**Mains cord for earthed office and IT equipment**

**Who and why**
- Makers of computers, monitors and servers pack one cord with each appliance. Users plug it in and swap it without tools.
- Product: a detachable three-core cord, with a NEMA 5-15 plug at one end and a C13 connector at the other.

**Use**
- 10 A at 125 V, continuous, indoors at up to 30 °C.
- At least 2.5 m between the ends; no more than 2 V lost at full load.
- Earth makes first and breaks last at both ends.
- Delivered coiled; released by hand.

**Must fit**
- Outlet: blades 6.35 x 1.5 mm on 12.7 centres, 15.9 to 18.3 long, with 3.2 holes 11.8 from the face. Round earth pin 4.67 to 4.83, 11.9 off the blades' line, at least 3 longer than the blades, 21.4 at most.
- Inlet: recess 24.25 x 16.3 with two cut corners. Nose 22.5 to 23 by 15.3 to 15.8, at least 18 long. Pins 2 x 4, 14 apart; earth 4 off their line and 3 longer.

**Limits**
- Plug body: 25 wide, 28 high, 50 long. Connector: 32 wide, 20 high, 70 long.
- Mass: 250 g.

**Safety and strength**
- Cable pull of 133 N at each end.
- Connector holds against 10 N and releases below 50 N.
- Live parts out of a finger's reach, 3 mm between poles through air or along a joint, 1,500 V withstand.

**Business**
- 2,000,000 a year; factory cost at most 1.60 dollars.
- We are a general electrical-accessories maker: turning, moulding, die casting, presswork, heading, plating, soldering, welding and assembly. Suppliers cover cable, fasteners, springs, rubber and packaging.

# The design

**What the brief fixes**

Both mating faces are given. What remains is the cable, how the metal is held, and how a 133 N pull gets past the crimps. At 2,000,000 cords a year there are 4,000,000 blades and 6,000,000 inlet contacts, so each should be one piece that carries its own crimp.

**Choosing the cable**

I take 2.9 m of cable. With 0.82 mm² copper (18 AWG), the loop drops 2 x 2.9 m x 0.021 ohm/m x 10 A = 1.2 V cold, or about 1.4 V at 60 °C. With 0.52 mm² (20 AWG) it would be about 2.2 V hot, which fails. Even at 2.5 m it would be 1.9 V, with almost nothing left for the joints.

The light SVT jacket is 6.4 mm across. A 7.9 mm SJT jacket adds 16.8 mm² of PVC. Over 2.9 m that is 66 g, which takes a 200 g cord to 266 g, past the limit. A 2.5 m cord would pass at about 235 g, but would still pay for the extra PVC.

**Moulded ends or assembled ones**

| Question | Choice | Alternative, and why it loses |
|---|---|---|
| Housing | PVC moulded over the terminals and the jacket | Screwed shells: two halves, screws and a cord clamp are at least four pieces an end, with the labour to fit them, against the cost aim |
| Number of shots | Two | One shot fills a 22 x 24.5 mm plug nearly solid. It cools slowly, sinks, and can push the loose crimps about |
| Connector's nose | Hard nylon insert | Soft PVC throughout: the recess leaves 0.25 mm a side in height, and walls about 2 mm thick must stay true beside the springs |
| Cable exit | Short solid tail | A 30 mm slotted boot behind the jacket's start, at 44 mm, makes the connector 74 mm long, over 70 |

**Holding the plug's three terminals**

Soft PVC can't hold the pin pattern by itself. A nylon bridge, 3.2 mm thick, lies 2.3 mm behind the plug's face. Its openings are 0.1 mm undersize, and blades and pin are pressed in from behind up to their stops.

The blades stand out 17 mm and the pin 21.4, so earth leads by 4.4 mm. Each blade has stop arms 8.8 mm wide and a 2 mm hole between them that PVC fills. The pin has a 5.8 mm flange.

The arms' width comes from the cable pull, since a blade left in the outlet is live. At 7.8 mm, their radii would leave flats only 0.12 mm wide: if 133 N is shared by three terminals, 44 N on 0.37 mm² is about 120 MPa, more than nylon bears. At 8.8 mm the flats are 0.62 mm wide and bring 44 N / 1.87 mm² = 24 MPa, or 133 N / 2 / 1.87 mm² = 36 MPa if the earth pin takes none, for a little more brass.

The blade's tail is thinned to 0.5 mm and closed on the strands. A separate ferrule would add a joint and 4,000,000 pieces. The thinning costs three press strikes with anneals between them.

**Gripping the inlet's pins**

Each contact is one folded strip of 0.5 mm phosphor bronze. Two arms stand about 1.35 mm apart, so a 2 mm pin spreads each by about a third of a millimetre. I estimate 9 N an arm, still to be tested. Six arms at a friction of 0.3 give 6 x 9 x 0.3 = 16 N to withdraw.

The nose is 19.5 mm long and 23 x 15.8 at its rear. Its cavities are 4.7 mm wide, and their sides stop the lips before the arms are overbent. A pressed cover 2.5 mm thick closes the back and takes the push on the contacts. Its tongues fill the contacts' necks, to keep the first shot out of the springs.

**Taking the pull past the crimps**

The mouldings are PVC like the jacket, so they fuse to it. The bonded length is 15 mm in the plug: 133 N / (π x 6.4 x 15) = 0.44 MPa. In the connector it is 19.5 mm, for 0.34 MPa.

PVC doesn't fuse to nylon, so the nose has a 5 mm skirt with three windows of 5 x 3 mm. PVC through them locks nose to grip. If the nose is held, the shear there is 133 / 45 mm² = 3 MPa.

**Pieces, materials and processes**

| Piece | Material | Process, and what it asks |
|---|---|---|
| Blade, 2 | Brass C260, nickel plated | Progressive die from 1.5 mm strip; coined tip and tail; rounded corners |
| Earth pin | Brass C260, nickel plated | Cold headed from wire; no undercut. Turning would make swarf of costly brass |
| Contact, 3 | Phosphor bronze, tinned | Progressive die; one thickness, 1 mm bend radii, reliefs beside the arms |
| Bridge, insert body, insert cover | Flame-retardant PA6 | Injection moulding; draft, lead-ins for pressed pieces, corings for even walls, slides for the skirt's windows |
| Two inner mouldings | PVC, uncoloured, since nobody sees them | First shot; an open flute thins the section and lets air out |
| Plug body, connector body | Soft black PVC | Second shot; parting through the cable's axis, draft on flanks and ribs |

Cable comes on reels from a cable mill, and twist ties come on spools. The tags are bought printed, on PVC film 0.3 mm thick. Each is wrapped round the plug's neck and stuck to itself, and stands out as a flag of 15 x 30 mm.

**Order of assembly**

1. Cut the cable and strip jacket and cores at both ends.
2. Crimp blades and pin, and press them into the bridge from behind.
3. Crimp the contacts and lay them on the cover's tongues. Check polarity, then press cover and contacts into the insert body.
4. Shoot the inner mouldings, with bridge and nose held in the moulds' load bars. Trim the gates to 0.5 mm or less.
5. Shoot the bodies and trim.
6. Test continuity, polarity and 1,500 V withstand; coil, tie and tag.

**Check against the brief**

| Target | Verdict |
|---|---|
| 10 A, indoors at 30 °C | To be tested. With its copper warm, 4.8 W/m from 0.02 m²/m of jacket at 10 W/m²K gives a 24 K rise, so about 54 °C at the jacket for cable laid out. The cores run a few kelvin hotter, close to the 60 °C of ordinary SVT. Left coiled, it runs hotter: 14 runs under the tie, now at 5.7 W/m each, give 80 W/m from 0.1 m²/m, so about 110 °C, too hot even for 105 °C cable. So a tag round the plug's neck tells users to untie and uncoil the cord before use. Its cores must be measured at 10 A, both laid out and tied; if they pass 60 °C laid out, a hotter-rated SVT must be ordered |
| 2.5 m between ends | Met: 2.9 m |
| 2 V lost at most | Met for the cable: 1.4 V hot. Joints to be measured |
| Earth first and last | Met: the plug's pin leads by 4.4 mm; the inlet's earth pin leads by 3 mm into contacts of equal depth |
| Coiled, released by hand | Met: twist tie |
| Outlet and inlet sizes | Met: blades 6.35 x 1.5 on 12.7 centres, 17 long, with 3.2 holes 11.8 from the face; pin 11.9 off their line, 4.75 across and 21.4 long; inlet openings 14 apart, earth's 4 off their line; nose 23 x 15.8 at its rear and about 22.7 x 15.5 near its face, 19.5 long. The pin's length and the nose's rear are nominally at their upper limits, so their tolerances may only go down |
| Plug body 25 x 28 x 50 | Met: about 22 x 24.5 x 42 |
| Connector 32 x 20 x 70 | Met: about 27.5 x 18 x 63.5 |
| 250 g | Met: about 200 g, of which 150 g is cable |
| 133 N pull | To be tested: the jacket bond is lightly loaded, the PVC in the skirt's windows bears 3 MPa of the 10 MPa or more at which soft PVC tears, and the blades' stops press the bridge with 24 to 36 MPa, not far below the 40 MPa or so at which moist PA6 yields. If the stops sink in, arms and bridge must be made wider |
| Holds 10 N, releases below 50 N | Release met by estimate: 16 N. Holding missed at the worst corner, where it has no margin: 1.95 mm pins at a friction of 0.2 give 6 x 8.3 x 0.2 = 10 N. The arms must press with about 12 N, for 6 x 11 x 0.2 = 13 N, and then release at about 6 x 12 x 0.3 = 22 N; their shape has to be worked out to stay below yield, and plugging in gets stiffer |
| Out of a finger's reach | Met: openings 2.5 x 5 mm, flared to 3.5 x 6 at the surface; metal 4.3 mm behind the face |
| 3 mm between poles | Met: 3.3 mm along the cover's joint between neighbouring contacts, with their play taken up. With pins in, the spread lips come within 2.7 mm, but a solid nylon wall of 2.3 mm parts them |
| 1,500 V withstand | To be tested on every cord |
| 2,000,000 a year | Served by dies, heading and multi-cavity moulds; capacity to be planned |
| 1.60 dollars | Not costed: cable, metal, mouldings and labour must be priced before release. Light cable, one-piece terminals, headed pins and uncoloured inner PVC serve it |

**Weak spots**

- The cores are potted, with no insulation grip or jacket ring. If the bond fails, the crimps take the pull. Earth has the longest core at both ends, but only just. This stays open: the bond must hold 133 N with the cores cut, or else the jacket needs a crimped ring and earth a longer core.
- Neither face is watertight, which indoor use allows.

The model that follows still has the 9 N arms, and they hold up the cord's release.

design.py (build123d, millimetres) builds the pieces and their assembly, and ends with product, the parts list, where each made piece names the folder of its shop programs. Its other words: bodies: what moves as one, the first standing still; joins: how the copies of a body hold; cables: drawn only; order: each copy with the way it comes from, and how far; set: formed after fitting; yearly: how many are made in a year; spec: the ratings, loads, sizes and flows of such a product; tools: tool points with their payload.

FILE: design.py
"""Detachable mains cord, NEMA 5-15P to IEC 60320 C13, 10 A at 125 V, hanked and tied.

The pieces of each end have their origin on its mating face, with +x toward the mate and earth uppermost.
"""
from functools import cache
from math import cos, radians, sin, tan

from build123d import *


DRAFT, SIDE_DRAFT, EDGE = 0.5, 2, 0.5

# Cable, SVT 3 x 18 AWG
CABLE_D = 6.4
CORE_D, WIRE_D, CORE_PITCH_R = 2.1, 1.2, 1.35

# Crimps: each presses barrel and strands (0.82 mm2) down to 87 % of their section, and lengthens them by as much
CRIMP_L, SQUEEZE, BARE = 4, 0.87, 1  # the closed barrel, and the bare strands behind it
STRIP_T, BLADE_CRIMP_W, CONTACT_CRIMP_W, PIN_CRIMP_AF = 0.5, 2.5, 3, 2.3  # the contacts' strip and the blades' wings are equally thick
STRANDS_W, STRANDS_H, STRANDS_D = 1.4, 0.65, 0.95  # under folded wings, and in the earth pin's hexagon

# NEMA WD 6 5-15P face
BLADE_W, BLADE_T, BLADE_OUT, BLADE_PITCH, BLADE_Z = 6.35, 1.5, 17, 12.7, -4.5
BLADE_HOLE_D, BLADE_HOLE_X, BLADE_TIP_R, BLADE_TIP_L, BLADE_TIP_T = 3.2, 11.8, 2.5, 1.2, 0.7
PIN_D, PIN_OUT, PIN_OFFSET = 4.75, 21.4, 11.9
PIN_Z = BLADE_Z + PIN_OFFSET

# Bridge and the terminals' tails
BRIDGE_X, BRIDGE_T, BRIDGE_W, BRIDGE_WALL, BRIDGE_R, PRESS, LEAD_IN = -5.5, 3.2, 17, 1.3, 2, 0.1, 0.3
STOP_W, STOP_L, ANCHOR_D, BLADE_NECK_W, BLADE_CORNER_R, TROUGH_R = 8.8, 3, 2, 4.4, 0.8, 0.5
FLANGE_D, FLANGE_L, FLANGE_R, PIN_BARREL_D, PIN_BORE_D = 5.8, 1.5, 0.2, 2.8, 1.5
PLUG_CRIMP_X, PLUG_JACKET_X = -10.5, -27
BLADE_WIRE_Z = STRIP_T + (STRANDS_H - BLADE_T) / 2
TROUGH = {"width": BLADE_CRIMP_W - 2 * STRIP_T, "roof": BLADE_T / 2 - STRIP_T, "radius": TROUGH_R}  # the blade's barrel, as a channel upside down

# Plug body: y, z of its section above and below the cable's axis
PLUG_CROWN = [(11, 0), (10, 3.5), (7.5, 6), (5.7, 9.3), (3.2, 12), (0, 13)]
PLUG_BELLY = [(11, 0), (10.8, -4.3), (10.4, -8.3), (8.2, -10.9), (4.2, -11.4), (0, -11.5)]
PLUG_BAND, PLUG_TAPER, RIBS, RIB_PITCH, RIB_DEPTH = 4.5, 1, 15, 1.6, 0.4
SHOULDER_L, SHOULDER_FULLNESS, PLUG_NECK_D, PLUG_L = 6.5, 0.6, 11.5, 42

# IEC 60320-1 C13 face, for C14 pins of 2 x 4
NOSE, NOSE_L = (23, 15.8, 4.8, 2.5), 19.5  # width, height, chamfer, radius
POLE_PITCH, EARTH_OFFSET, OPENING_W, OPENING_H, FUNNEL = 14, 4, 2.5, 5, 0.5
SOCKETS = {"Line": (POLE_PITCH / 2, -EARTH_OFFSET / 2, 180), "Neutral": (-POLE_PITCH / 2, -EARTH_OFFSET / 2, 180), "Earth": (0, EARTH_OFFSET / 2, 0)}  # y, z, the contact's turn

# Contact, drawn free: the inlet's pin spreads each arm by a third of a millimetre, against 9 N and at 0.7 of yield
FOLD_R, CHANNEL_W, CHANNEL_X, FORK_X, ROOF_Z, LEG_H, NECK_LEG = 1, 2.5, -16.9, -10.9, 2.8, 5.5, 1
ARM_RELIEF, RELIEF_R, ROOT_X, WAIST_X, LIP_X, WAIST_GAP, LIP_GAP = 1.8, 1.4, -9.3, -5.7, -4.4, 1.25, 2.5
NECK_X, CONTACT_CRIMP_X, CONNECTOR_JACKET_X = -20.5, -22, -44
ARM = [(FORK_X, CHANNEL_W), (ROOT_X, CHANNEL_W), (WAIST_X, WAIST_GAP), (LIP_X, LIP_GAP)]
CONTACT_WIRE_Z = ROOF_Z - STRANDS_H / 2

# Insert body, which is the nose, and the cover that plugs it from behind
FACE_T, PLAY, CAVITY_W, CAVITY_Z, NOTCH_W, NOTCH_Z = 3, 0.1, 4.7, (-3.9, 1.2), 6, 1.5  # the cavity's sides stop the lips 0.2 past their travel
CORINGS = [[(3.9, 3.3), (7.8, 3.3), (6, 5.1), (3.9, 5.1)], [(0, -5.1), (3.2, -5.1), (3.2, -3.3), (0, -3.3)]]  # halves at +y
RECESS, SKIRT_INSIDE, SKIRT_OUTSIDE = (19.4, 11, 3.3, 1.5), (19.6, 12.6, 3.9, 1.5), (22.2, 15, 4.6, 2.5)  # as NOSE
SKIRT_L, WINDOW_L, WINDOW_W, WINDOWS = 5, 3, 5, [(5, 3.5), (-5, 3.5), (0, -3.5)]  # y, and the z from which each is cut outward
BARRIER_W, BARRIER_T, BARRIER_L = 11, 2, 4.5
COVER_X = CHANNEL_X - PLAY

# Connector body
GRIP = [(-NOSE_L, 27.5), (-23, 27), (-27, 25.5), (-33, 22), (-40, 16.5)]  # x, width
GRIP_H, GRIP_SLOPE, GRIP_R = 18, 4, 3
COLLAR = [(-39, 15, 13, 3), (-40.5, 19.5, 16.5, 3.5), (-42, 21.5, 18, 4), (-44, 19, 16.5, 4.5), (-47.5, 12, 12, 5.5)]  # x, width, height, radius
PANEL_X, PANEL_L, PANEL_W, PANEL_DEPTH, PANEL_DRAFT = -26, 11, (14, 9), 0.5, 15
PANEL_RIBS, PANEL_RIB_D, PANEL_RIB_H = 8, 0.9, 0.35
TAIL_X, TAIL_D, CONNECTOR_L = -45, (14.5, 10), 63.5
PIN_MARK_D, PIN_MARK_X, PIN_MARK_PITCH, PIN_MARK_Z = 1.4, -51, 5.8, 2

# Inner mouldings: as in other two-shot cords, a first shot fixes crimps and cores. In one shot the bodies would be 11 thick, and sink
PLUG_INNER = [(BRIDGE_X, 1.6, 1), (-8.5, 1.6, 1), (-11, 1.7, 0.8), (-15, 1.7, 0.8), (-21, 2, 0.6), (-28, 2, 0.6), (-32, 1.2, 0)]  # x, inset, fullness
CONNECTOR_INNER = [  # x, width, height, width of the top, z of the shoulder
    (-NOSE_L, 21, 14, 12.6, 2.8), (-25, 21, 14, 12.6, 2.8), (-27.5, 21, 13.2, 5.5, 1.2), (-31, 18, 12.6, 5, 1.2), (-38, 12, 9, 5, 1.5), (-48, 9, 8.8, 4, 1.9)]
PLUG_FLUTE = [(3, -7.5, -17, 4), (-12, -6.8, -26, 6)]  # z, front, rear, width
CONNECTOR_FLUTE = [(1, -25.5, -30, 4.5), (-8, -25, -37, 6.5)]
INNER_R = 1.5

# Gates of the nylon pieces and the first shots, on their parting lines: z points out, x into the gate's depth. Each leaves a stub
GATE_W, GATE_H, GATE_STUB = 2, 1.2, 0.5
BRIDGE_GATE = Plane((BRIDGE_X, 0, BLADE_Z - BLADE_W / 2 - BRIDGE_WALL), (1, 0, 0), (0, 0, -1))
INSERT_GATE = Plane((-NOSE_L, POLE_PITCH / 2, -NOSE[1] / 2), (1, 0, 0), (0, 0, -1))
COVER_GATE = Plane((-NOSE_L, 0, -RECESS[1] / 2), (-1, 0, 0), (0, 0, -1))
PLUG_INNER_GATE = Plane((BRIDGE_X - GATE_W * 0.8, PLUG_CROWN[0][0] - PLUG_INNER[0][1] - GATE_STUB, 0), (0, 0, -1), (0, 1, 0))
CONNECTOR_INNER_GATE = Plane((-NOSE_L - SKIRT_L - GATE_W * 0.8, CONNECTOR_INNER[0][1] / 2, 0), (0, 0, -1), (0, 1, 0))

# Each core at either end: y, z, width and height of its strands in the crimp, and its angle in the jacket
BLADE_WIRE_Y = BLADE_PITCH / 2 - BLADE_WIRE_Z
PLUG_CORES = {"Line": (BLADE_WIRE_Y, BLADE_Z, STRANDS_H, STRANDS_W, -30), "Neutral": (-BLADE_WIRE_Y, BLADE_Z, STRANDS_H, STRANDS_W, 210),
              "Earth": (0, PIN_Z, STRANDS_D, STRANDS_D, 90)}
CONNECTOR_CORES = {pole: (y, z + CONTACT_WIRE_Z * cos(radians(turn)), STRANDS_W, STRANDS_H, -PLUG_CORES[pole][-1]) for pole, (y, z, turn) in SOCKETS.items()}

PLUG_AT = Location((87, -22, -PLUG_BELLY[-1][1]), (0, 0, 53))
CONNECTOR_AT = Location((50.5, 0, GRIP_H / 2), (0, 0, 50.5))
HANK = [  # the cable's centre line from plug to connector; each full line is one loop of the figure of eight
    (50.5, -67, 9), (24.5, -78.5, 4), (-6, -83.5, 4), (-33.5, -77.5, 3.5), (-50, -60, 3.5), (-53, -40.5, 3.5),
    (-47, -21.5, 5), (-35, -11.5, 5.5), (-7, 0.5, 7.5), (20, 18.5, 9), (34, 35.5, 13), (30.5, 48.5, 25), (15, 48.5, 33), (-5.5, 34, 29),
    (-19.5, 11, 22), (-28, -7, 18), (-37.5, -27.5, 12), (-51, -54, 16.5), (-69.5, -63.5, 8.5), (-82, -52.5, 4), (-77.5, -32, 4), (-59.5, -20.5, 6.5),
    (-37, -7.5, 10.5), (-9, 0.5, 14), (14.5, 16.5, 15.5), (26.5, 38.5, 14.5), (21.5, 55, 19.5), (6, 57.5, 25), (-14, 36, 25.5), (-25, 12, 26.5),
    (-31.5, -6, 23.5), (-42.5, -29, 18.5), (-58.5, -54.5, 20), (-79.5, -66, 11), (-92, -57, 4.5), (-91.5, -36, 4), (-76.5, -20.5, 3.5), (-56, -10, 4.5),
    (-37, -3, 5.5), (-5.5, 7, 3.5), (22, 26, 4), (34, 47, 7), (26.5, 65, 16.5), (9.5, 69, 23.5), (-12, 54, 24), (-27, 26.5, 23),
    (-37, -1.5, 25), (-47, -31.5, 25), (-62.5, -54, 25.5), (-83.5, -64.5, 16.5), (-99, -53.5, 7.5), (-97.5, -31, 3.5), (-78.5, -15, 7.5), (-55.5, -9.5, 11.5),
    (-37, 0, 11.5), (-12.5, 7.5, 10), (10, 23.5, 10.5), (21.5, 45.5, 10), (17.5, 68.5, 13.5), (3, 74, 15), (-18, 61, 16), (-33.5, 32.5, 21.5),
    (-43, 2, 25), (-51, -24.5, 27), (-65, -51, 31), (-85, -62, 23), (-99, -51, 14), (-95.5, -29, 10.5), (-76.5, -11, 14.5), (-54, -1, 10.5),
    (-37, 4.5, 5.5), (-12, 11.5, 3.5), (16, 30, 3.5), (26.5, 50, 4), (20.5, 65, 6), (4.5, 69, 10), (-17, 51.5, 15), (-31.5, 25.5, 16.5),
    (-40.5, 0.5, 19), (-52, -22, 15), (-66.5, -45, 19), (-87, -52, 21), (-101, -43, 18.5), (-100, -23.5, 11), (-82, -8, 4.5), (-55.5, 4.5, 6.5),
    (-35.5, 12, 5), (-14.5, 16, 8), (4, 26.5, 7.5), (17, 48.5, 4), (11, 63.5, 3.5), (-5, 68.5, 3.5), (-22, 58, 6.5), (-35.5, 32.5, 12.5),
    (-46, 5.5, 19.5), (-55, -20, 22), (-69, -44.5, 29), (-86.5, -50.5, 28.5), (-99.5, -39.5, 24), (-95, -20.5, 19), (-76.5, -7.5, 20.5), (-55.5, 4, 15),
    (-37.5, 8, 11.5), (-13.5, 14, 14.5), (4.5, 25.5, 18.5), (13.5, 43, 17), (8, 55.5, 12.5), (-5.5, 57.5, 7.5), (-21, 39, 8), (-28, 13.5, 18),
    (-35.5, -5, 18), (-45.5, -24, 12), (-51.5, -41, 10), (-46, -62, 9.5), (-27.5, -72.5, 7.5), (-5.5, -67.5, 6.5),
]
TIE_D, TIE_END, TWIST_AT, TWIST_LEAN, TWIST_R, TWIST_PITCH = 1.6, 3, (-16.5, 12), 85, 1, 5
TIE_AT = Location((-39, -1.5, 0), (0, 0, -50)) * Rot(90, 0, 0)
TIE_LOOP = [
    (-15.4, 16.5), (-14.2, 22.2), (-10.7, 26.6), (-5.7, 29.3), (-0.1, 29.2), (5.5, 28.8), (11.1, 26.9), (14.9, 23), (17.8, 17.8),
    (17.3, 12.4), (15.7, 6.9), (13, 2.1), (7.4, 1.6), (1.8, 1.5), (-3.8, 1.7), (-9.5, 1.8), (-14.9, 2.6), (-16.9, 7.6),
]
TAG_X, TAG_W, TAG_T, TAG_FLAG = -35.5, 5, 0.3, (15, 30)  # the loop's front and width on the plug's neck, the film, and the flag

BLADES = [Location((0, BLADE_PITCH / 2, BLADE_Z), (90, 0, 0)), Location((0, -BLADE_PITCH / 2, BLADE_Z), (-90, 0, 0))]
EARTH_PIN = Pos(0, 0, PIN_Z)
CONTACTS = [Location((0, y, z), (turn, 0, 0)) for y, z, turn in SOCKETS.values()]
SEATS = [Location((y, z), turn) for y, z, turn in SOCKETS.values()]  # the same places, in a sketch across x
HANGING, STANDING = (Align.CENTER, Align.MAX), (Align.CENTER, Align.MIN)


def across(x):
    """The plane at x, with y to the right and z up."""
    return Plane.YZ.offset(x)


def both_sides(half):
    """An outline from its half at +y."""
    return half + [(-y, z) for y, z in reversed(half) if y]


def polar(radius, angle):
    return radius * cos(radians(angle)), radius * sin(radians(angle))


def keyed_outline(width, height, corner, radius):
    """The C13 outline: two chamfers above, two radii below."""
    with BuildSketch() as outline:
        Rectangle(width, height)
        chamfer(outline.vertices().group_by(Axis.Y)[-1], corner)
        fillet(outline.vertices().group_by(Axis.Y)[0], radius)
    return outline.sketch


def arch(leg, grow=0, width=CHANNEL_W, roof=ROOF_Z, radius=FOLD_R):
    """The room under a channel's roof, down to leg below its folds."""
    with BuildSketch() as outline:
        with Locations((0, roof + grow)):
            Rectangle(width + 2 * grow, radius + leg + grow, align=HANGING)
        fillet(outline.vertices().group_by(Axis.Y)[-1], radius + grow)
    return outline.sketch


def channel(leg, **sizes):
    """A roof of strip with both sides folded down."""
    return arch(leg, STRIP_T, **sizes) - arch(leg, **sizes)


def crimp_section(width):
    """Two wings folded over the strands, which lie at the origin."""
    half = STRANDS_H / 2 + STRIP_T
    with BuildSketch() as section:
        Rectangle(width, half, align=HANGING)
        fillet(section.vertices().group_by(Axis.Y)[0], STRIP_T)
        with Locations((width / 2 - half, 0), (half - width / 2, 0)):
            Circle(half)
        Ellipse(STRANDS_W / 2, STRANDS_H / 2, mode=Mode.SUBTRACT)
    return section.sketch


def flute(rows):
    """A trough under an inner moulding, between line and neutral. It runs out to the rear, so that the second shot sweeps the air from it."""
    with BuildPart() as trough:
        for z, front, rear, width in rows:
            with BuildSketch(Plane(((front + rear) / 2, 0, z))):
                RectangleRounded(front - rear, width, INNER_R)
        loft()
    return trough.part


def stubs(*gates):
    stub = Pos(GATE_H / 2, 0, 0) * Box(GATE_H + GATE_STUB, GATE_W + GATE_STUB, 2 * GATE_STUB)
    return [gate * stub for gate in gates]


def moulded(shape, insert):
    with BuildPart() as moulding:
        add(shape)
        add(insert, mode=Mode.SUBTRACT)
    return moulding.part


# ---- Cable, tie and tag


def rod(line, diameter):
    return Solid.sweep(Wire.make_circle(diameter / 2, Plane(line @ 0, z_dir=line % 0)), Wire([line]))


# Jacket and cores run unbroken from plug to connector. They are solids only where they are moulded in, and the jacket is drawn filled
def make_jacket():
    return Compound([at * rod(Edge.make_line((start, 0, 0), (-length, 0, 0)), CABLE_D)
                     for at, start, length in ((PLUG_AT, PLUG_JACKET_X, PLUG_L), (CONNECTOR_AT, CONNECTOR_JACKET_X, CONNECTOR_L))])


def lead(core, crimp_x, jacket_x, early, late):
    """A stripped core: its strands, squeezed in the crimp and bare behind it, and the line on which it curves into the jacket."""
    y, z, width, height, angle = core
    a, b = Vector(crimp_x - CRIMP_L - BARE, y, z), Vector(jacket_x, *polar(CORE_PITCH_R, angle))
    run = Vector(b.X - a.X, 0, 0)
    with BuildPart() as strands:
        with BuildSketch(across(crimp_x)), Locations((y, z)):
            Ellipse(width / 2, height / 2)
        extrude(amount=-CRIMP_L)
        with BuildSketch(across(a.X)), Locations((y, z)):
            Circle(WIRE_D / 2)
        extrude(amount=BARE)
    return strands.part, Edge.make_bezier(a, a + run * early, b - run * late, b)


# Earth takes the longest way at both ends; in the connector it rises between the other two once they have spread
PLUG_LEADS = {pole: lead(core, PLUG_CRIMP_X, PLUG_JACKET_X, *((0.6, 0.6) if pole == "Earth" else (0.3, 0.3))) for pole, core in PLUG_CORES.items()}
CONNECTOR_LEADS = {pole: lead(core, CONTACT_CRIMP_X, CONNECTOR_JACKET_X, *((0.45, 1) if pole == "Earth" else (0.3, 0.2))) for pole, core in CONNECTOR_CORES.items()}
ENDS = [(PLUG_AT, PLUG_LEADS), (CONNECTOR_AT, CONNECTOR_LEADS)]


def make_conductor(pole):
    return Compound([at * (leads[pole][0] + rod(leads[pole][1], WIRE_D)) for at, leads in ENDS])


def make_insulation(pole):
    return Compound([at * (rod(leads[pole][1], CORE_D) - rod(leads[pole][1], WIRE_D)) for at, leads in ENDS])


def cable_end(leads, jacket_x, length):
    """The room that a stripped end of the cable takes in its mouldings."""
    with BuildPart() as end:
        with BuildSketch(across(jacket_x)):
            Circle(CABLE_D / 2)
        extrude(amount=-length - jacket_x)
        for strands, fan in leads.values():
            add([strands, rod(fan, CORE_D)])
    return end.part


def tie_line():
    """One turn round the hank's crossing; its two ends are twisted together and splayed."""
    twist = Plane(Location(TWIST_AT, TWIST_LEAN) * Rot(-90, 0, 0))
    strand = [(*polar(TWIST_R, angle), TWIST_PITCH * angle / 360) for angle in range(0, 181, 45)] + [(-TWIST_R, -TIE_END, 0.7 * TWIST_PITCH)]
    first, last = ([twist.from_local_coords((way * x, way * y, z)) for x, y, z in strand] for way in (1, -1))
    return [(TIE_AT * Pos(point)).position for point in (*first[::-1], *map(Vector, TIE_LOOP), *last)]


def make_tag():
    """A printed film, wrapped round the plug's neck. Its two ends are stuck together and stand out as a flag."""
    bore = (PLUG_NECK_D - PRESS) / 2
    with BuildPart() as tag:
        with BuildSketch(across(TAG_X)):
            Circle(bore + TAG_T)
            Rectangle(PLUG_NECK_D, 2 * TAG_T, align=(Align.MAX, Align.CENTER))
            Circle(bore, mode=Mode.SUBTRACT)
        extrude(amount=-TAG_W)
        with BuildSketch():
            with Locations((TAG_X, -PLUG_NECK_D)):
                Rectangle(*TAG_FLAG, align=(Align.MAX, Align.MAX))
        extrude(amount=TAG_T, both=True)
    return tag.part


# ---- Plug


def blade_corners(tail):
    """x, y and radius of the corners of tip, stop arms and neck; tail is the length that becomes the barrel."""
    rear = BRIDGE_X - STOP_L
    half = [(BLADE_OUT, BLADE_W / 2, BLADE_TIP_R), (BRIDGE_X, BLADE_W / 2, LEAD_IN), (BRIDGE_X, STOP_W / 2, LEAD_IN), (rear, STOP_W / 2, BLADE_CORNER_R),
            (rear, BLADE_NECK_W / 2, BLADE_CORNER_R), (PLUG_CRIMP_X, BLADE_CRIMP_W / 2, BLADE_CORNER_R), (PLUG_CRIMP_X - tail, BLADE_CRIMP_W / 2, BLADE_CORNER_R)]
    return half + [(x, -y, r) for x, y, r in reversed(half)]


def gauge():
    """The blade's thickness along its length, as a slab: its tip is coined to a lead-in."""
    half = [(PLUG_CRIMP_X, BLADE_T / 2), (BLADE_OUT - BLADE_TIP_L, BLADE_T / 2), (BLADE_OUT, BLADE_TIP_T / 2)]
    with BuildPart() as slab:
        with BuildSketch(Plane.XZ):
            Polygon([(x, -z) for x, z in half] + half[::-1], align=None)
        extrude(amount=STOP_W, both=True)
    return slab.part


def run_out():
    """The ramp on which the barrel's trough runs out in the neck."""
    with BuildPart() as ramp:
        with BuildSketch(across(PLUG_CRIMP_X)):
            add(arch(BLADE_T, **TROUGH), rotation=180)
        extrude(amount=STOP_L, dir=(1, 0, 1))
    return ramp.part


def blade_front():
    """The blade as far as its barrel. The stop arms bear on the bridge, and PVC fills the hole between them."""
    corners = blade_corners(CRIMP_L)
    with BuildPart() as front:
        with BuildSketch():
            with BuildLine():
                FilletPolyline([(x, y) for x, y, _ in corners], radius=[r for *_, r in corners], close=True)
            make_face()
            with Locations((BLADE_HOLE_X, 0)):
                Circle(BLADE_HOLE_D / 2, mode=Mode.SUBTRACT)
            with Locations((BRIDGE_X - STOP_L / 2, 0)):
                Circle(ANCHOR_D / 2, mode=Mode.SUBTRACT)
        extrude(amount=BLADE_T / 2, both=True)
        add(gauge(), mode=Mode.INTERSECT)
        add(run_out(), mode=Mode.SUBTRACT)
    return front.part

@cache
def make_blade():
    # The tail leaves the press coined thin and formed to an open U; here its wings are closed on the strands
    with BuildPart() as blade:
        add(blade_front())
        with BuildSketch(across(PLUG_CRIMP_X)), Locations((0, BLADE_WIRE_Z)):
            add(crimp_section(BLADE_CRIMP_W))
        extrude(amount=-CRIMP_L)
    return blade.part


def pin_head():
    """The earth pin from its round nose to the start of its crimp barrel. Its flange bears on the bridge in front, and on the PVC behind."""
    r, flange_x = PIN_D / 2, BRIDGE_X - FLANGE_L
    with BuildPart() as pin:
        with BuildSketch():
            with BuildLine():
                RadiusArc((PIN_OUT, 0), (PIN_OUT - r, r), -r)
                Polyline((PIN_OUT - r, r), (BRIDGE_X, r), (BRIDGE_X, FLANGE_D / 2), (flange_x, FLANGE_D / 2), (flange_x, r),
                         (PLUG_CRIMP_X, PIN_BARREL_D / 2), (PLUG_CRIMP_X, 0), (PIN_OUT, 0))
            make_face()
        revolve(axis=Axis.X)
        fillet(pin.edges().filter_by(GeomType.CIRCLE).group_by(SortBy.RADIUS)[-1], FLANGE_R)
    return pin.part


@cache
def make_earth_pin():
    with BuildPart() as pin:
        add(pin_head())
        with BuildSketch(across(PLUG_CRIMP_X)):
            RegularPolygon(PIN_CRIMP_AF / 2, 6, major_radius=False)
            Circle(STRANDS_D / 2, mode=Mode.SUBTRACT)
        extrude(amount=-CRIMP_L)
    return pin.part

def bridge_blank():
    with BuildPart() as blank:
        with BuildSketch(across(BRIDGE_X)) as outline:
            with Locations((0, BLADE_Z)):
                Rectangle(BRIDGE_W, BLADE_W + 2 * BRIDGE_WALL)
            with Locations((0, PIN_Z)):
                Rectangle(PIN_D + 2 * BRIDGE_WALL, PIN_OFFSET, align=HANGING)
            fillet(outline.vertices().sort_by(Axis.Y)[:-2], BRIDGE_R)
            with Locations((0, PIN_Z)):
                Circle(PIN_D / 2 + BRIDGE_WALL)
        extrude(amount=BRIDGE_T, taper=2 * DRAFT)
    return blank.part


@cache
def make_bridge():
    with BuildPart() as bridge:
        add(bridge_blank())
        with BuildSketch(across(BRIDGE_X)):
            with Locations((BLADE_PITCH / 2, BLADE_Z), (-BLADE_PITCH / 2, BLADE_Z)):
                Rectangle(BLADE_T - PRESS, BLADE_W - PRESS)
            with Locations((0, PIN_Z)):
                Circle((PIN_D - PRESS) / 2)
        extrude(amount=BRIDGE_T, mode=Mode.SUBTRACT)
        chamfer([e for w in bridge.faces().sort_by(Axis.X)[0].inner_wires() for e in w.edges()], LEAD_IN)
    return bridge.part


def plug_section(x, inset=0, fullness=1):
    """The grip's outline, drawn in by inset; at a fullness of 0 it has become the neck's circle."""
    halves = []
    for half, up in ((PLUG_CROWN, 1), (PLUG_BELLY, -1)):
        points = [Vector(0, y, z) for y, z in both_sides(half)]
        points = [p.normalized() * (fullness * p.length + (1 - fullness) * PLUG_NECK_D / 2 - inset) + Vector(x, 0, 0) for p in points]
        lean, step = -tan(radians(SIDE_DRAFT)), (points[1] - points[0]).length
        halves.append(Edge.make_spline(points, [Vector(0, lean, up) * step, Vector(0, lean, -up) * step], parameters=list(range(len(points))), scale=False))
    return Wire(halves)


def plug_shape():
    slope, rear = tan(radians(PLUG_TAPER)), PLUG_BAND + RIBS * RIB_PITCH
    rib = [(0, 0), (0.2, RIB_DEPTH), (0.4, RIB_DEPTH), (0.6, 0)]  # share of the pitch, depth
    rows = [(0, EDGE), (EDGE, 0), *((PLUG_BAND + (k + share) * RIB_PITCH, depth) for k in range(RIBS) for share, depth in rib), (rear, 0)]
    inset = lambda back: max(back - PLUG_BAND, 0) * slope
    with BuildPart() as plug:
        add(Solid.make_loft([plug_section(-back, depth + inset(back)) for back, depth in rows], ruled=True))
        add(Solid.make_loft([plug_section(-rear - share * SHOULDER_L, inset(rear), fullness) for share, fullness in ((0, 1), (0.5, SHOULDER_FULLNESS), (1, 0))]))
        with BuildSketch() as neck:
            Polygon((-rear, 0), (-rear, PLUG_NECK_D / 2), (EDGE - PLUG_L, PLUG_NECK_D / 2), (-PLUG_L, CABLE_D / 2), (-PLUG_L, 0), align=None)
            fillet(neck.vertices().group_by(Axis.Y)[-1].sort_by(Axis.X)[0], EDGE)
        revolve(axis=Axis.X)
    return plug.part


def wired_bridge(length=PLUG_L):
    """Bridge, terminals and cable, as they stand in the first mould, whose load bar is relieved for the bridge's stub."""
    return bridge_blank() + [*stubs(BRIDGE_GATE), *(at * make_blade() for at in BLADES), EARTH_PIN * make_earth_pin(), cable_end(PLUG_LEADS, PLUG_JACKET_X, length)]


def gate_flat():
    """A drafted flat on the first shot's flank. It sinks the gate, so that the stub leaves 1 of PVC under the grip's grooves."""
    y, height = PLUG_INNER_GATE.origin.Y, PLUG_CROWN[-1][1]
    top = y - height * tan(radians(2 * DRAFT))
    with BuildPart() as flat:
        with BuildSketch(across(0)):
            Polygon((y, 0), (top, -height), (2 * y, 0), (top, height), align=None)
        extrude(amount=-PLUG_L)
    return flat.part


def plug_inner_shape():
    return Solid.make_loft([plug_section(*row) for row in PLUG_INNER], ruled=True) - flute(PLUG_FLUTE) - gate_flat()


def make_plug_inner():
    return moulded(plug_inner_shape(), wired_bridge())


def plug_first_shot(length=PLUG_L):
    return wired_bridge(length) + plug_inner_shape() + stubs(PLUG_INNER_GATE)


def make_plug_body():
    return moulded(plug_shape(), plug_first_shot())


# ---- Connector


def contact_front():
    """Spring arms with flared lips, the channel that carries them, and the neck."""
    arm_top = ROOF_Z - FOLD_R - ARM_RELIEF
    with BuildPart() as front:
        with BuildSketch(Plane.XY.offset(arm_top)):
            with BuildLine():
                FilletPolyline([(x, (gap + STRIP_T) / 2) for x, gap in ARM], radius=FOLD_R + STRIP_T / 2)
            trace(line_width=STRIP_T)
        extrude(amount=LEG_H - ARM_RELIEF, dir=(0, 0, -1))
        mirror(about=Plane.XZ)
        extrude(across(CHANNEL_X) * channel(LEG_H), FORK_X - CHANNEL_X)
        extrude(across(NECK_X) * channel(NECK_LEG), CHANNEL_X - NECK_X)
        fillet(front.edges().filter_by(Axis.Y).sort_by_distance((FORK_X, 0, arm_top))[:2], RELIEF_R)
    return front.part


@cache
def make_contact():
    # The crimp tool's bell mouth gathers the neck's sides into the closed barrel, so that 3 mm2 of metal run through
    throat = arch(STRANDS_H, STRIP_T, CONTACT_CRIMP_W - 2 * STRIP_T, radius=TROUGH_R) - arch(STRANDS_H, width=STRANDS_W, radius=TROUGH_R)
    with BuildPart() as contact:
        add(contact_front())
        loft([across(NECK_X) * channel(NECK_LEG), across(CONTACT_CRIMP_X) * throat])
        with BuildSketch(across(CONTACT_CRIMP_X)), Locations((0, CONTACT_WIRE_Z)):
            add(crimp_section(CONTACT_CRIMP_W), rotation=180)
        extrude(amount=-CRIMP_L)
    return contact.part


def notches(play=0):
    """Where the contacts' necks pass the cover."""
    with BuildSketch() as gaps, Locations(SEATS), Locations((0, NOTCH_Z - play)):
        Rectangle(NOTCH_W + 2 * play, NOTCH_W, align=STANDING)
    return gaps.sketch


def window(y, z, height=NOSE[1] / 2):
    """A window through the skirt, from z outward."""
    with BuildPart() as cutter:
        with BuildSketch(Plane((-NOSE_L - WINDOW_L / 2, y, z))):
            Rectangle(WINDOW_L, WINDOW_W)
        extrude(amount=height, dir=(0, 0, z))
    return cutter.part


def openings():
    with BuildPart() as funnels:
        with BuildSketch(across(-FACE_T)), Locations(SEATS):
            Rectangle(OPENING_W, OPENING_H)
        extrude(amount=FACE_T, taper=-DRAFT)
        with BuildSketch(across(-FUNNEL)), Locations(SEATS):
            Rectangle(OPENING_W, OPENING_H)
        extrude(amount=FUNNEL, taper=-45)
    return funnels.part


@cache
def insert_blank():
    """The nose, and a skirt that keeps live metal 5 from the seam behind it. The PVC runs through the skirt's windows and locks the nose to the grip."""
    with BuildPart() as blank:
        with BuildSketch(across(-NOSE_L)):
            add(keyed_outline(*SKIRT_OUTSIDE))
        extrude(amount=-SKIRT_L, taper=DRAFT)
        with BuildSketch(across(-NOSE_L)):
            add(keyed_outline(*SKIRT_INSIDE))
        extrude(amount=-SKIRT_L, taper=-DRAFT, mode=Mode.SUBTRACT)
        add([window(y, z) for y, z in WINDOWS], mode=Mode.SUBTRACT)
        with BuildSketch(across(-NOSE_L)):
            add(keyed_outline(*NOSE))
        extrude(amount=NOSE_L, taper=DRAFT)
        chamfer(blank.edges().group_by(Axis.X)[-1], LEAD_IN)
    return blank.part


@cache
def make_insert_body():
    # Face and cavities are one piece. The nose stands in the load bar during both shots, so no melt presses on its walls
    with BuildPart() as body:
        add(insert_blank())
        add(openings(), mode=Mode.SUBTRACT)
        with BuildSketch(across(-FACE_T)):
            with Locations(SEATS):
                Rectangle(OPENING_W, OPENING_H)
                with Locations((0, CAVITY_Z[0])):
                    RectangleRounded(CAVITY_W, CAVITY_Z[1] - CAVITY_Z[0], PLAY, align=STANDING)
        extrude(amount=COVER_X + FACE_T, taper=-DRAFT, mode=Mode.SUBTRACT)
        with BuildSketch(across(-FACE_T)) as corings:
            for half in CORINGS:
                Polygon(half, align=None)
            mirror(about=Plane.YZ)
            fillet(corings.vertices(), EDGE)
        extrude(amount=COVER_X + FACE_T, taper=-DRAFT, mode=Mode.SUBTRACT)
        with BuildSketch(across(FORK_X + PLAY)), Locations(SEATS):  # grooves that guide the contacts' channels, and end in their forward stops
            add(arch(ARM_RELIEF, STRIP_T + PLAY))
        extrude(amount=-NOSE_L - FORK_X - PLAY, taper=-DRAFT, mode=Mode.SUBTRACT)
        with BuildSketch(across(COVER_X)):
            add(keyed_outline(*RECESS) - notches())
        extrude(amount=-NOSE_L - COVER_X, mode=Mode.SUBTRACT)
    return body.part


def barrier():
    """A T on the cover's back, which parts the three crimps and by which the cover is pushed home."""
    with BuildPart() as ribs:
        with BuildSketch(across(-NOSE_L)):
            Rectangle(BARRIER_W, BARRIER_T)
            Rectangle(BARRIER_T, RECESS[1] / 2, align=HANGING)
        extrude(amount=-BARRIER_L, taper=DRAFT)
    return ribs.part


@cache
def make_insert_cover():
    # Pressed into the recess behind the contacts' channels; the melt drives it onto its seat, and then locks it there
    with BuildPart() as cover:
        with BuildSketch(across(-NOSE_L)):
            add(keyed_outline(RECESS[0] + PRESS, RECESS[1] + PRESS, *RECESS[2:]))
        extrude(amount=COVER_X + NOSE_L)
        chamfer(cover.edges().group_by(Axis.X)[-1], LEAD_IN)
        with BuildSketch(across(-NOSE_L)):
            add(notches(PLAY))
            with Locations(SEATS):  # slots for the necks' sides, and between them tongues that keep the PVC out
                add(arch(NECK_LEG + PLAY, STRIP_T + PLAY))
                add(arch(ARM_RELIEF, -PLAY), mode=Mode.SUBTRACT)
        extrude(amount=COVER_X + NOSE_L, mode=Mode.SUBTRACT)
        add(barrier())
    return cover.part


def grip_section(x, width, height, radius):
    lean = height / 2 * tan(radians(SIDE_DRAFT))
    with BuildSketch(across(x)) as section:
        Polygon(both_sides([(width / 2 - lean, -height / 2), (width / 2, 0), (width / 2 - lean, height / 2)]), align=None)
        fillet([v for v in section.vertices() if abs(v.Y) > radius], radius)
    return section.sketch.face().outer_wire()


def grip_height(x):
    return GRIP_H + 2 * (x + NOSE_L) * tan(radians(GRIP_SLOPE))


def thumb_panel():
    """A sunk trapezium with fine ribs across its floor."""
    with BuildPart() as panel:
        with BuildSketch(Plane.XY.offset(-PANEL_DEPTH)) as outline:
            Polygon((0, -PANEL_W[0] / 2), (0, PANEL_W[0] / 2), (-PANEL_L, PANEL_W[1] / 2), (-PANEL_L, -PANEL_W[1] / 2), align=None)
            fillet(outline.vertices(), PANEL_DEPTH)
        extrude(amount=2 * PANEL_DEPTH, taper=-PANEL_DRAFT)
        with BuildSketch(Plane.XZ):
            with Locations((-PANEL_L / 2, PANEL_RIB_H - PANEL_DEPTH - PANEL_RIB_D / 2)), GridLocations(PANEL_L / (PANEL_RIBS + 1), 0, PANEL_RIBS, 1):
                Circle(PANEL_RIB_D / 2)
        extrude(amount=PANEL_W[0], both=True, mode=Mode.SUBTRACT)
    return Location((PANEL_X, 0, grip_height(PANEL_X) / 2), (0, -GRIP_SLOPE, 0)) * panel.part


def connector_shape():
    with BuildPart() as connector:
        add(Solid.make_loft([grip_section(x, width, grip_height(x), GRIP_R) for x, width in GRIP]))
        add(Solid.make_loft([grip_section(*row) for row in COLLAR]))
        with BuildSketch() as tail:
            Polygon((TAIL_X, 0), (TAIL_X, TAIL_D[0] / 2), (EDGE - CONNECTOR_L, TAIL_D[1] / 2), (-CONNECTOR_L, CABLE_D / 2), (-CONNECTOR_L, 0), align=None)
            fillet(tail.vertices().group_by(Axis.X)[1], EDGE)
        revolve(axis=Axis.X)
        with BuildPart(mode=Mode.SUBTRACT):
            add(thumb_panel())
            with BuildSketch(Plane.XY.offset(PIN_MARK_Z)):  # left by the pins that centre the cable in the mould
                with Locations((PIN_MARK_X, PIN_MARK_PITCH / 2), (PIN_MARK_X, -PIN_MARK_PITCH / 2)):
                    Circle(PIN_MARK_D / 2)
            extrude(amount=TAIL_D[0] / 2, taper=-2 * DRAFT)
            mirror(about=Plane.XY)  # the underside has the same
    return connector.part


def wired_insert(length=CONNECTOR_L):
    """Insert, contacts and cable, as the melt meets them: it freezes in the narrow gaps round the necks, so the nose counts as shut."""
    return insert_blank() + [barrier(), *stubs(COVER_GATE), *(at * make_contact() for at in CONTACTS), cable_end(CONNECTOR_LEADS, CONNECTOR_JACKET_X, length)]


def inner_section(x, width, height, top, shoulder):
    lean = tan(radians(SIDE_DRAFT))
    with BuildSketch(across(x)) as section:
        Polygon(both_sides([((width - height * lean) / 2, -height / 2), (width / 2, 0), (width / 2 - shoulder * lean, shoulder), (top / 2, height / 2)]), align=None)
        fillet([v for v in section.vertices() if abs(v.Y) > EDGE], INNER_R)
    return section.sketch.face().outer_wire()


def connector_inner_shape():
    return Solid.make_loft([inner_section(*row) for row in CONNECTOR_INNER], ruled=True) - flute(CONNECTOR_FLUTE)


def make_connector_inner():
    return moulded(connector_inner_shape(), wired_insert())


def connector_first_shot(length=CONNECTOR_L):
    return wired_insert(length) + connector_inner_shape() + stubs(CONNECTOR_INNER_GATE)


def make_connector_body():
    return moulded(connector_shape(), connector_first_shot())


if __name__ == "__main__":
    assembly = Compound(children=[
        Location() * make_jacket(),  # Jacket-1
        Location() * make_insulation("Line"),  # Line insulation-1
        Location() * make_insulation("Neutral"),  # Neutral insulation-1
        Location() * make_insulation("Earth"),  # Earth insulation-1
        Location() * make_conductor("Line"),  # Line conductor-1
        Location() * make_conductor("Neutral"),  # Neutral conductor-1
        Location() * make_conductor("Earth"),  # Earth conductor-1
        PLUG_AT * make_bridge(),  # Bridge-1
        *[PLUG_AT * at * make_blade() for at in BLADES],  # Blade
        PLUG_AT * EARTH_PIN * make_earth_pin(),  # Earth pin-1
        PLUG_AT * make_plug_inner(),  # Plug inner moulding-1
        PLUG_AT * make_plug_body(),  # Plug body-1
        CONNECTOR_AT * make_insert_body(),  # Insert body-1
        *[CONNECTOR_AT * at * make_contact() for at in CONTACTS],  # Contact
        CONNECTOR_AT * make_insert_cover(),  # Insert cover-1
        CONNECTOR_AT * make_connector_inner(),  # Connector inner moulding-1
        CONNECTOR_AT * make_connector_body(),  # Connector body-1
        PLUG_AT * make_tag(),  # Tag-1
    ])

CABLE = "mains cable SVT 3 x 18 AWG, 300 V 10 A"
CABLE_PARTS = ["Jacket-1", *(f"{pole} {part}-1" for pole in SOCKETS for part in ("insulation", "conductor"))]
TERMINALS, SPRINGS = ["Blade-1", "Blade-2", "Earth pin-1"], ["Contact-1", "Contact-2", "Contact-3"]
UP, DOWN, PLUG_OUT, CONNECTOR_OUT = [0, 0, 1], [0, 0, -1], list(PLUG_AT.x_axis.direction), list(CONNECTOR_AT.x_axis.direction)
product = {
    "name": "Mains cord, NEMA 5-15P to C13",
    "yearly": 2000000,
    "pieces": {
        "Jacket": {"bought": CABLE, "material": "PVC", "finish": "black plastic"},
        **{f"{pole} insulation": {"bought": CABLE, "material": "PVC", "finish": f"{colour} plastic"} for pole, colour in zip(SOCKETS, ("black", "white", "green"))},
        **{f"{pole} conductor": {"bought": CABLE, "material": "copper", "finish": "copper"} for pole in SOCKETS},
        "Bridge": {"folder": "bridge", "material": "PA6 V0", "finish": "white plastic"},
        "Blade": {"folder": "blade", "material": "brass C260", "finish": "nickel", "set": True},
        "Earth pin": {"folder": "earth_pin", "material": "brass C260", "finish": "nickel", "set": True},
        "Plug inner moulding": {"folder": "plug_inner", "material": "PVC", "finish": "light grey plastic"},
        "Plug body": {"folder": "plug_body", "material": "PVC", "finish": "black plastic"},
        "Insert body": {"folder": "insert_body", "material": "PA6 V0", "finish": "black plastic"},
        "Contact": {"folder": "contact", "material": "phosphor bronze", "finish": "tin", "set": True},
        "Insert cover": {"folder": "insert_cover", "material": "PA6 V0", "finish": "black plastic"},
        "Connector inner moulding": {"folder": "connector_inner", "material": "PVC", "finish": "light grey plastic"},
        "Connector body": {"folder": "connector_body", "material": "PVC", "finish": "black plastic"},
        "Tag": {"bought": "printed tag of self-adhesive film, untie and uncoil before use", "material": "PVC", "finish": "white plastic"},
    },
    "bodies": {"cord": []},  # the two ends move freely on the cable, and the contacts' arms flex
    "joins": [
        *([terminal, "Bridge-1", "press"] for terminal in TERMINALS),  # up to their stops
        *([terminal, f"{pole} conductor-1", "crimp"] for terminal, pole in zip(TERMINALS, SOCKETS)),
        *([contact, f"{pole} conductor-1", "crimp"] for contact, pole in zip(SPRINGS, SOCKETS)),
        ["Insert cover-1", "Insert body-1", "press"],
        ["Tag-1", "Plug body-1", "press"],  # wrapped tight round the neck, and stuck to itself
        *([f"{shot}-1", inside, "overmould"] for shot, insides in (
            ("Plug inner moulding", ("Bridge-1", *TERMINALS, *CABLE_PARTS)),
            ("Plug body", ("Plug inner moulding-1", "Bridge-1", *TERMINALS, "Jacket-1")),
            ("Connector inner moulding", ("Insert body-1", "Insert cover-1", *SPRINGS, *CABLE_PARTS)),
            ("Connector body", ("Connector inner moulding-1", "Insert body-1", "Jacket-1"))) for inside in insides),
    ],

    "cables": [
        {"d": CABLE_D, "finish": "black plastic", "through": [  # the hank: 2.9 m of the same three-core cable, drawn as one line
            ["cord", list((PLUG_AT * Pos(-PLUG_L, 0, 0)).position), [-v for v in PLUG_OUT]],
            *(["cord", list(point)] for point in HANK),
            ["cord", list((CONNECTOR_AT * Pos(-CONNECTOR_L, 0, 0)).position), CONNECTOR_OUT]]},
        {"d": TIE_D, "finish": "black plastic", "through": [["cord", list(point)] for point in tie_line()]},  # a bought twist tie of covered steel wire, drawn as a cable
    ],
    "order": [
        {"put": CABLE_PARTS},  # cut and stripped straight; it is hanked and tied last
        {"put": ["Blade-1"], "from": list(PLUG_AT.y_axis.direction), "travel": 10},
        {"put": ["Blade-2"], "from": list(-PLUG_AT.y_axis.direction), "travel": 10},
        {"put": ["Earth pin-1"], "from": PLUG_OUT, "travel": 10},
        {"put": ["Bridge-1"], "from": PLUG_OUT, "travel": 30},
        {"put": SPRINGS[2:], "from": UP, "travel": 15},  # each contact is crimped on its core first, and then laid on its tongue of the cover
        {"put": ["Insert cover-1"], "from": DOWN, "travel": 15},
        {"put": SPRINGS[:2], "from": DOWN, "travel": 15},
        {"put": ["Insert body-1"], "from": CONNECTOR_OUT, "travel": 25},
        *({"put": [f"{end} {shot}-1"], "from": UP, "travel": 25} for shot in ("inner moulding", "body") for end in ("Plug", "Connector")),  # shot in place
        {"put": ["Tag-1"], "from": [-v for v in PLUG_OUT], "travel": 10},  # wrapped on, once the cord is tied
    ],
    "spec": {
        "volts": 125,
        "grams": 200,  # with the hank, which weighs about 150
        "live": {"Contact-1": 125},
        "loads": [{"on": "Plug body-1", "newtons": 133, "way": PLUG_OUT}, {"on": "Connector body-1", "newtons": 133, "way": CONNECTOR_OUT}],
        "mates": [["Insert body-1", "C13"], ["Plug body-1", "NEMA 5-15P"]],
        "swap": {"pull": [-v for v in CONNECTOR_OUT], "grip": "Connector body-1", "tools": False},  # no latch: the contacts press with 54 N in all, and hold it with 16 N at a friction of 0.3
        "amps": {copy: 10 for copy in ("Blade-1", "Blade-2", "Contact-1", "Contact-2")},
    },
}
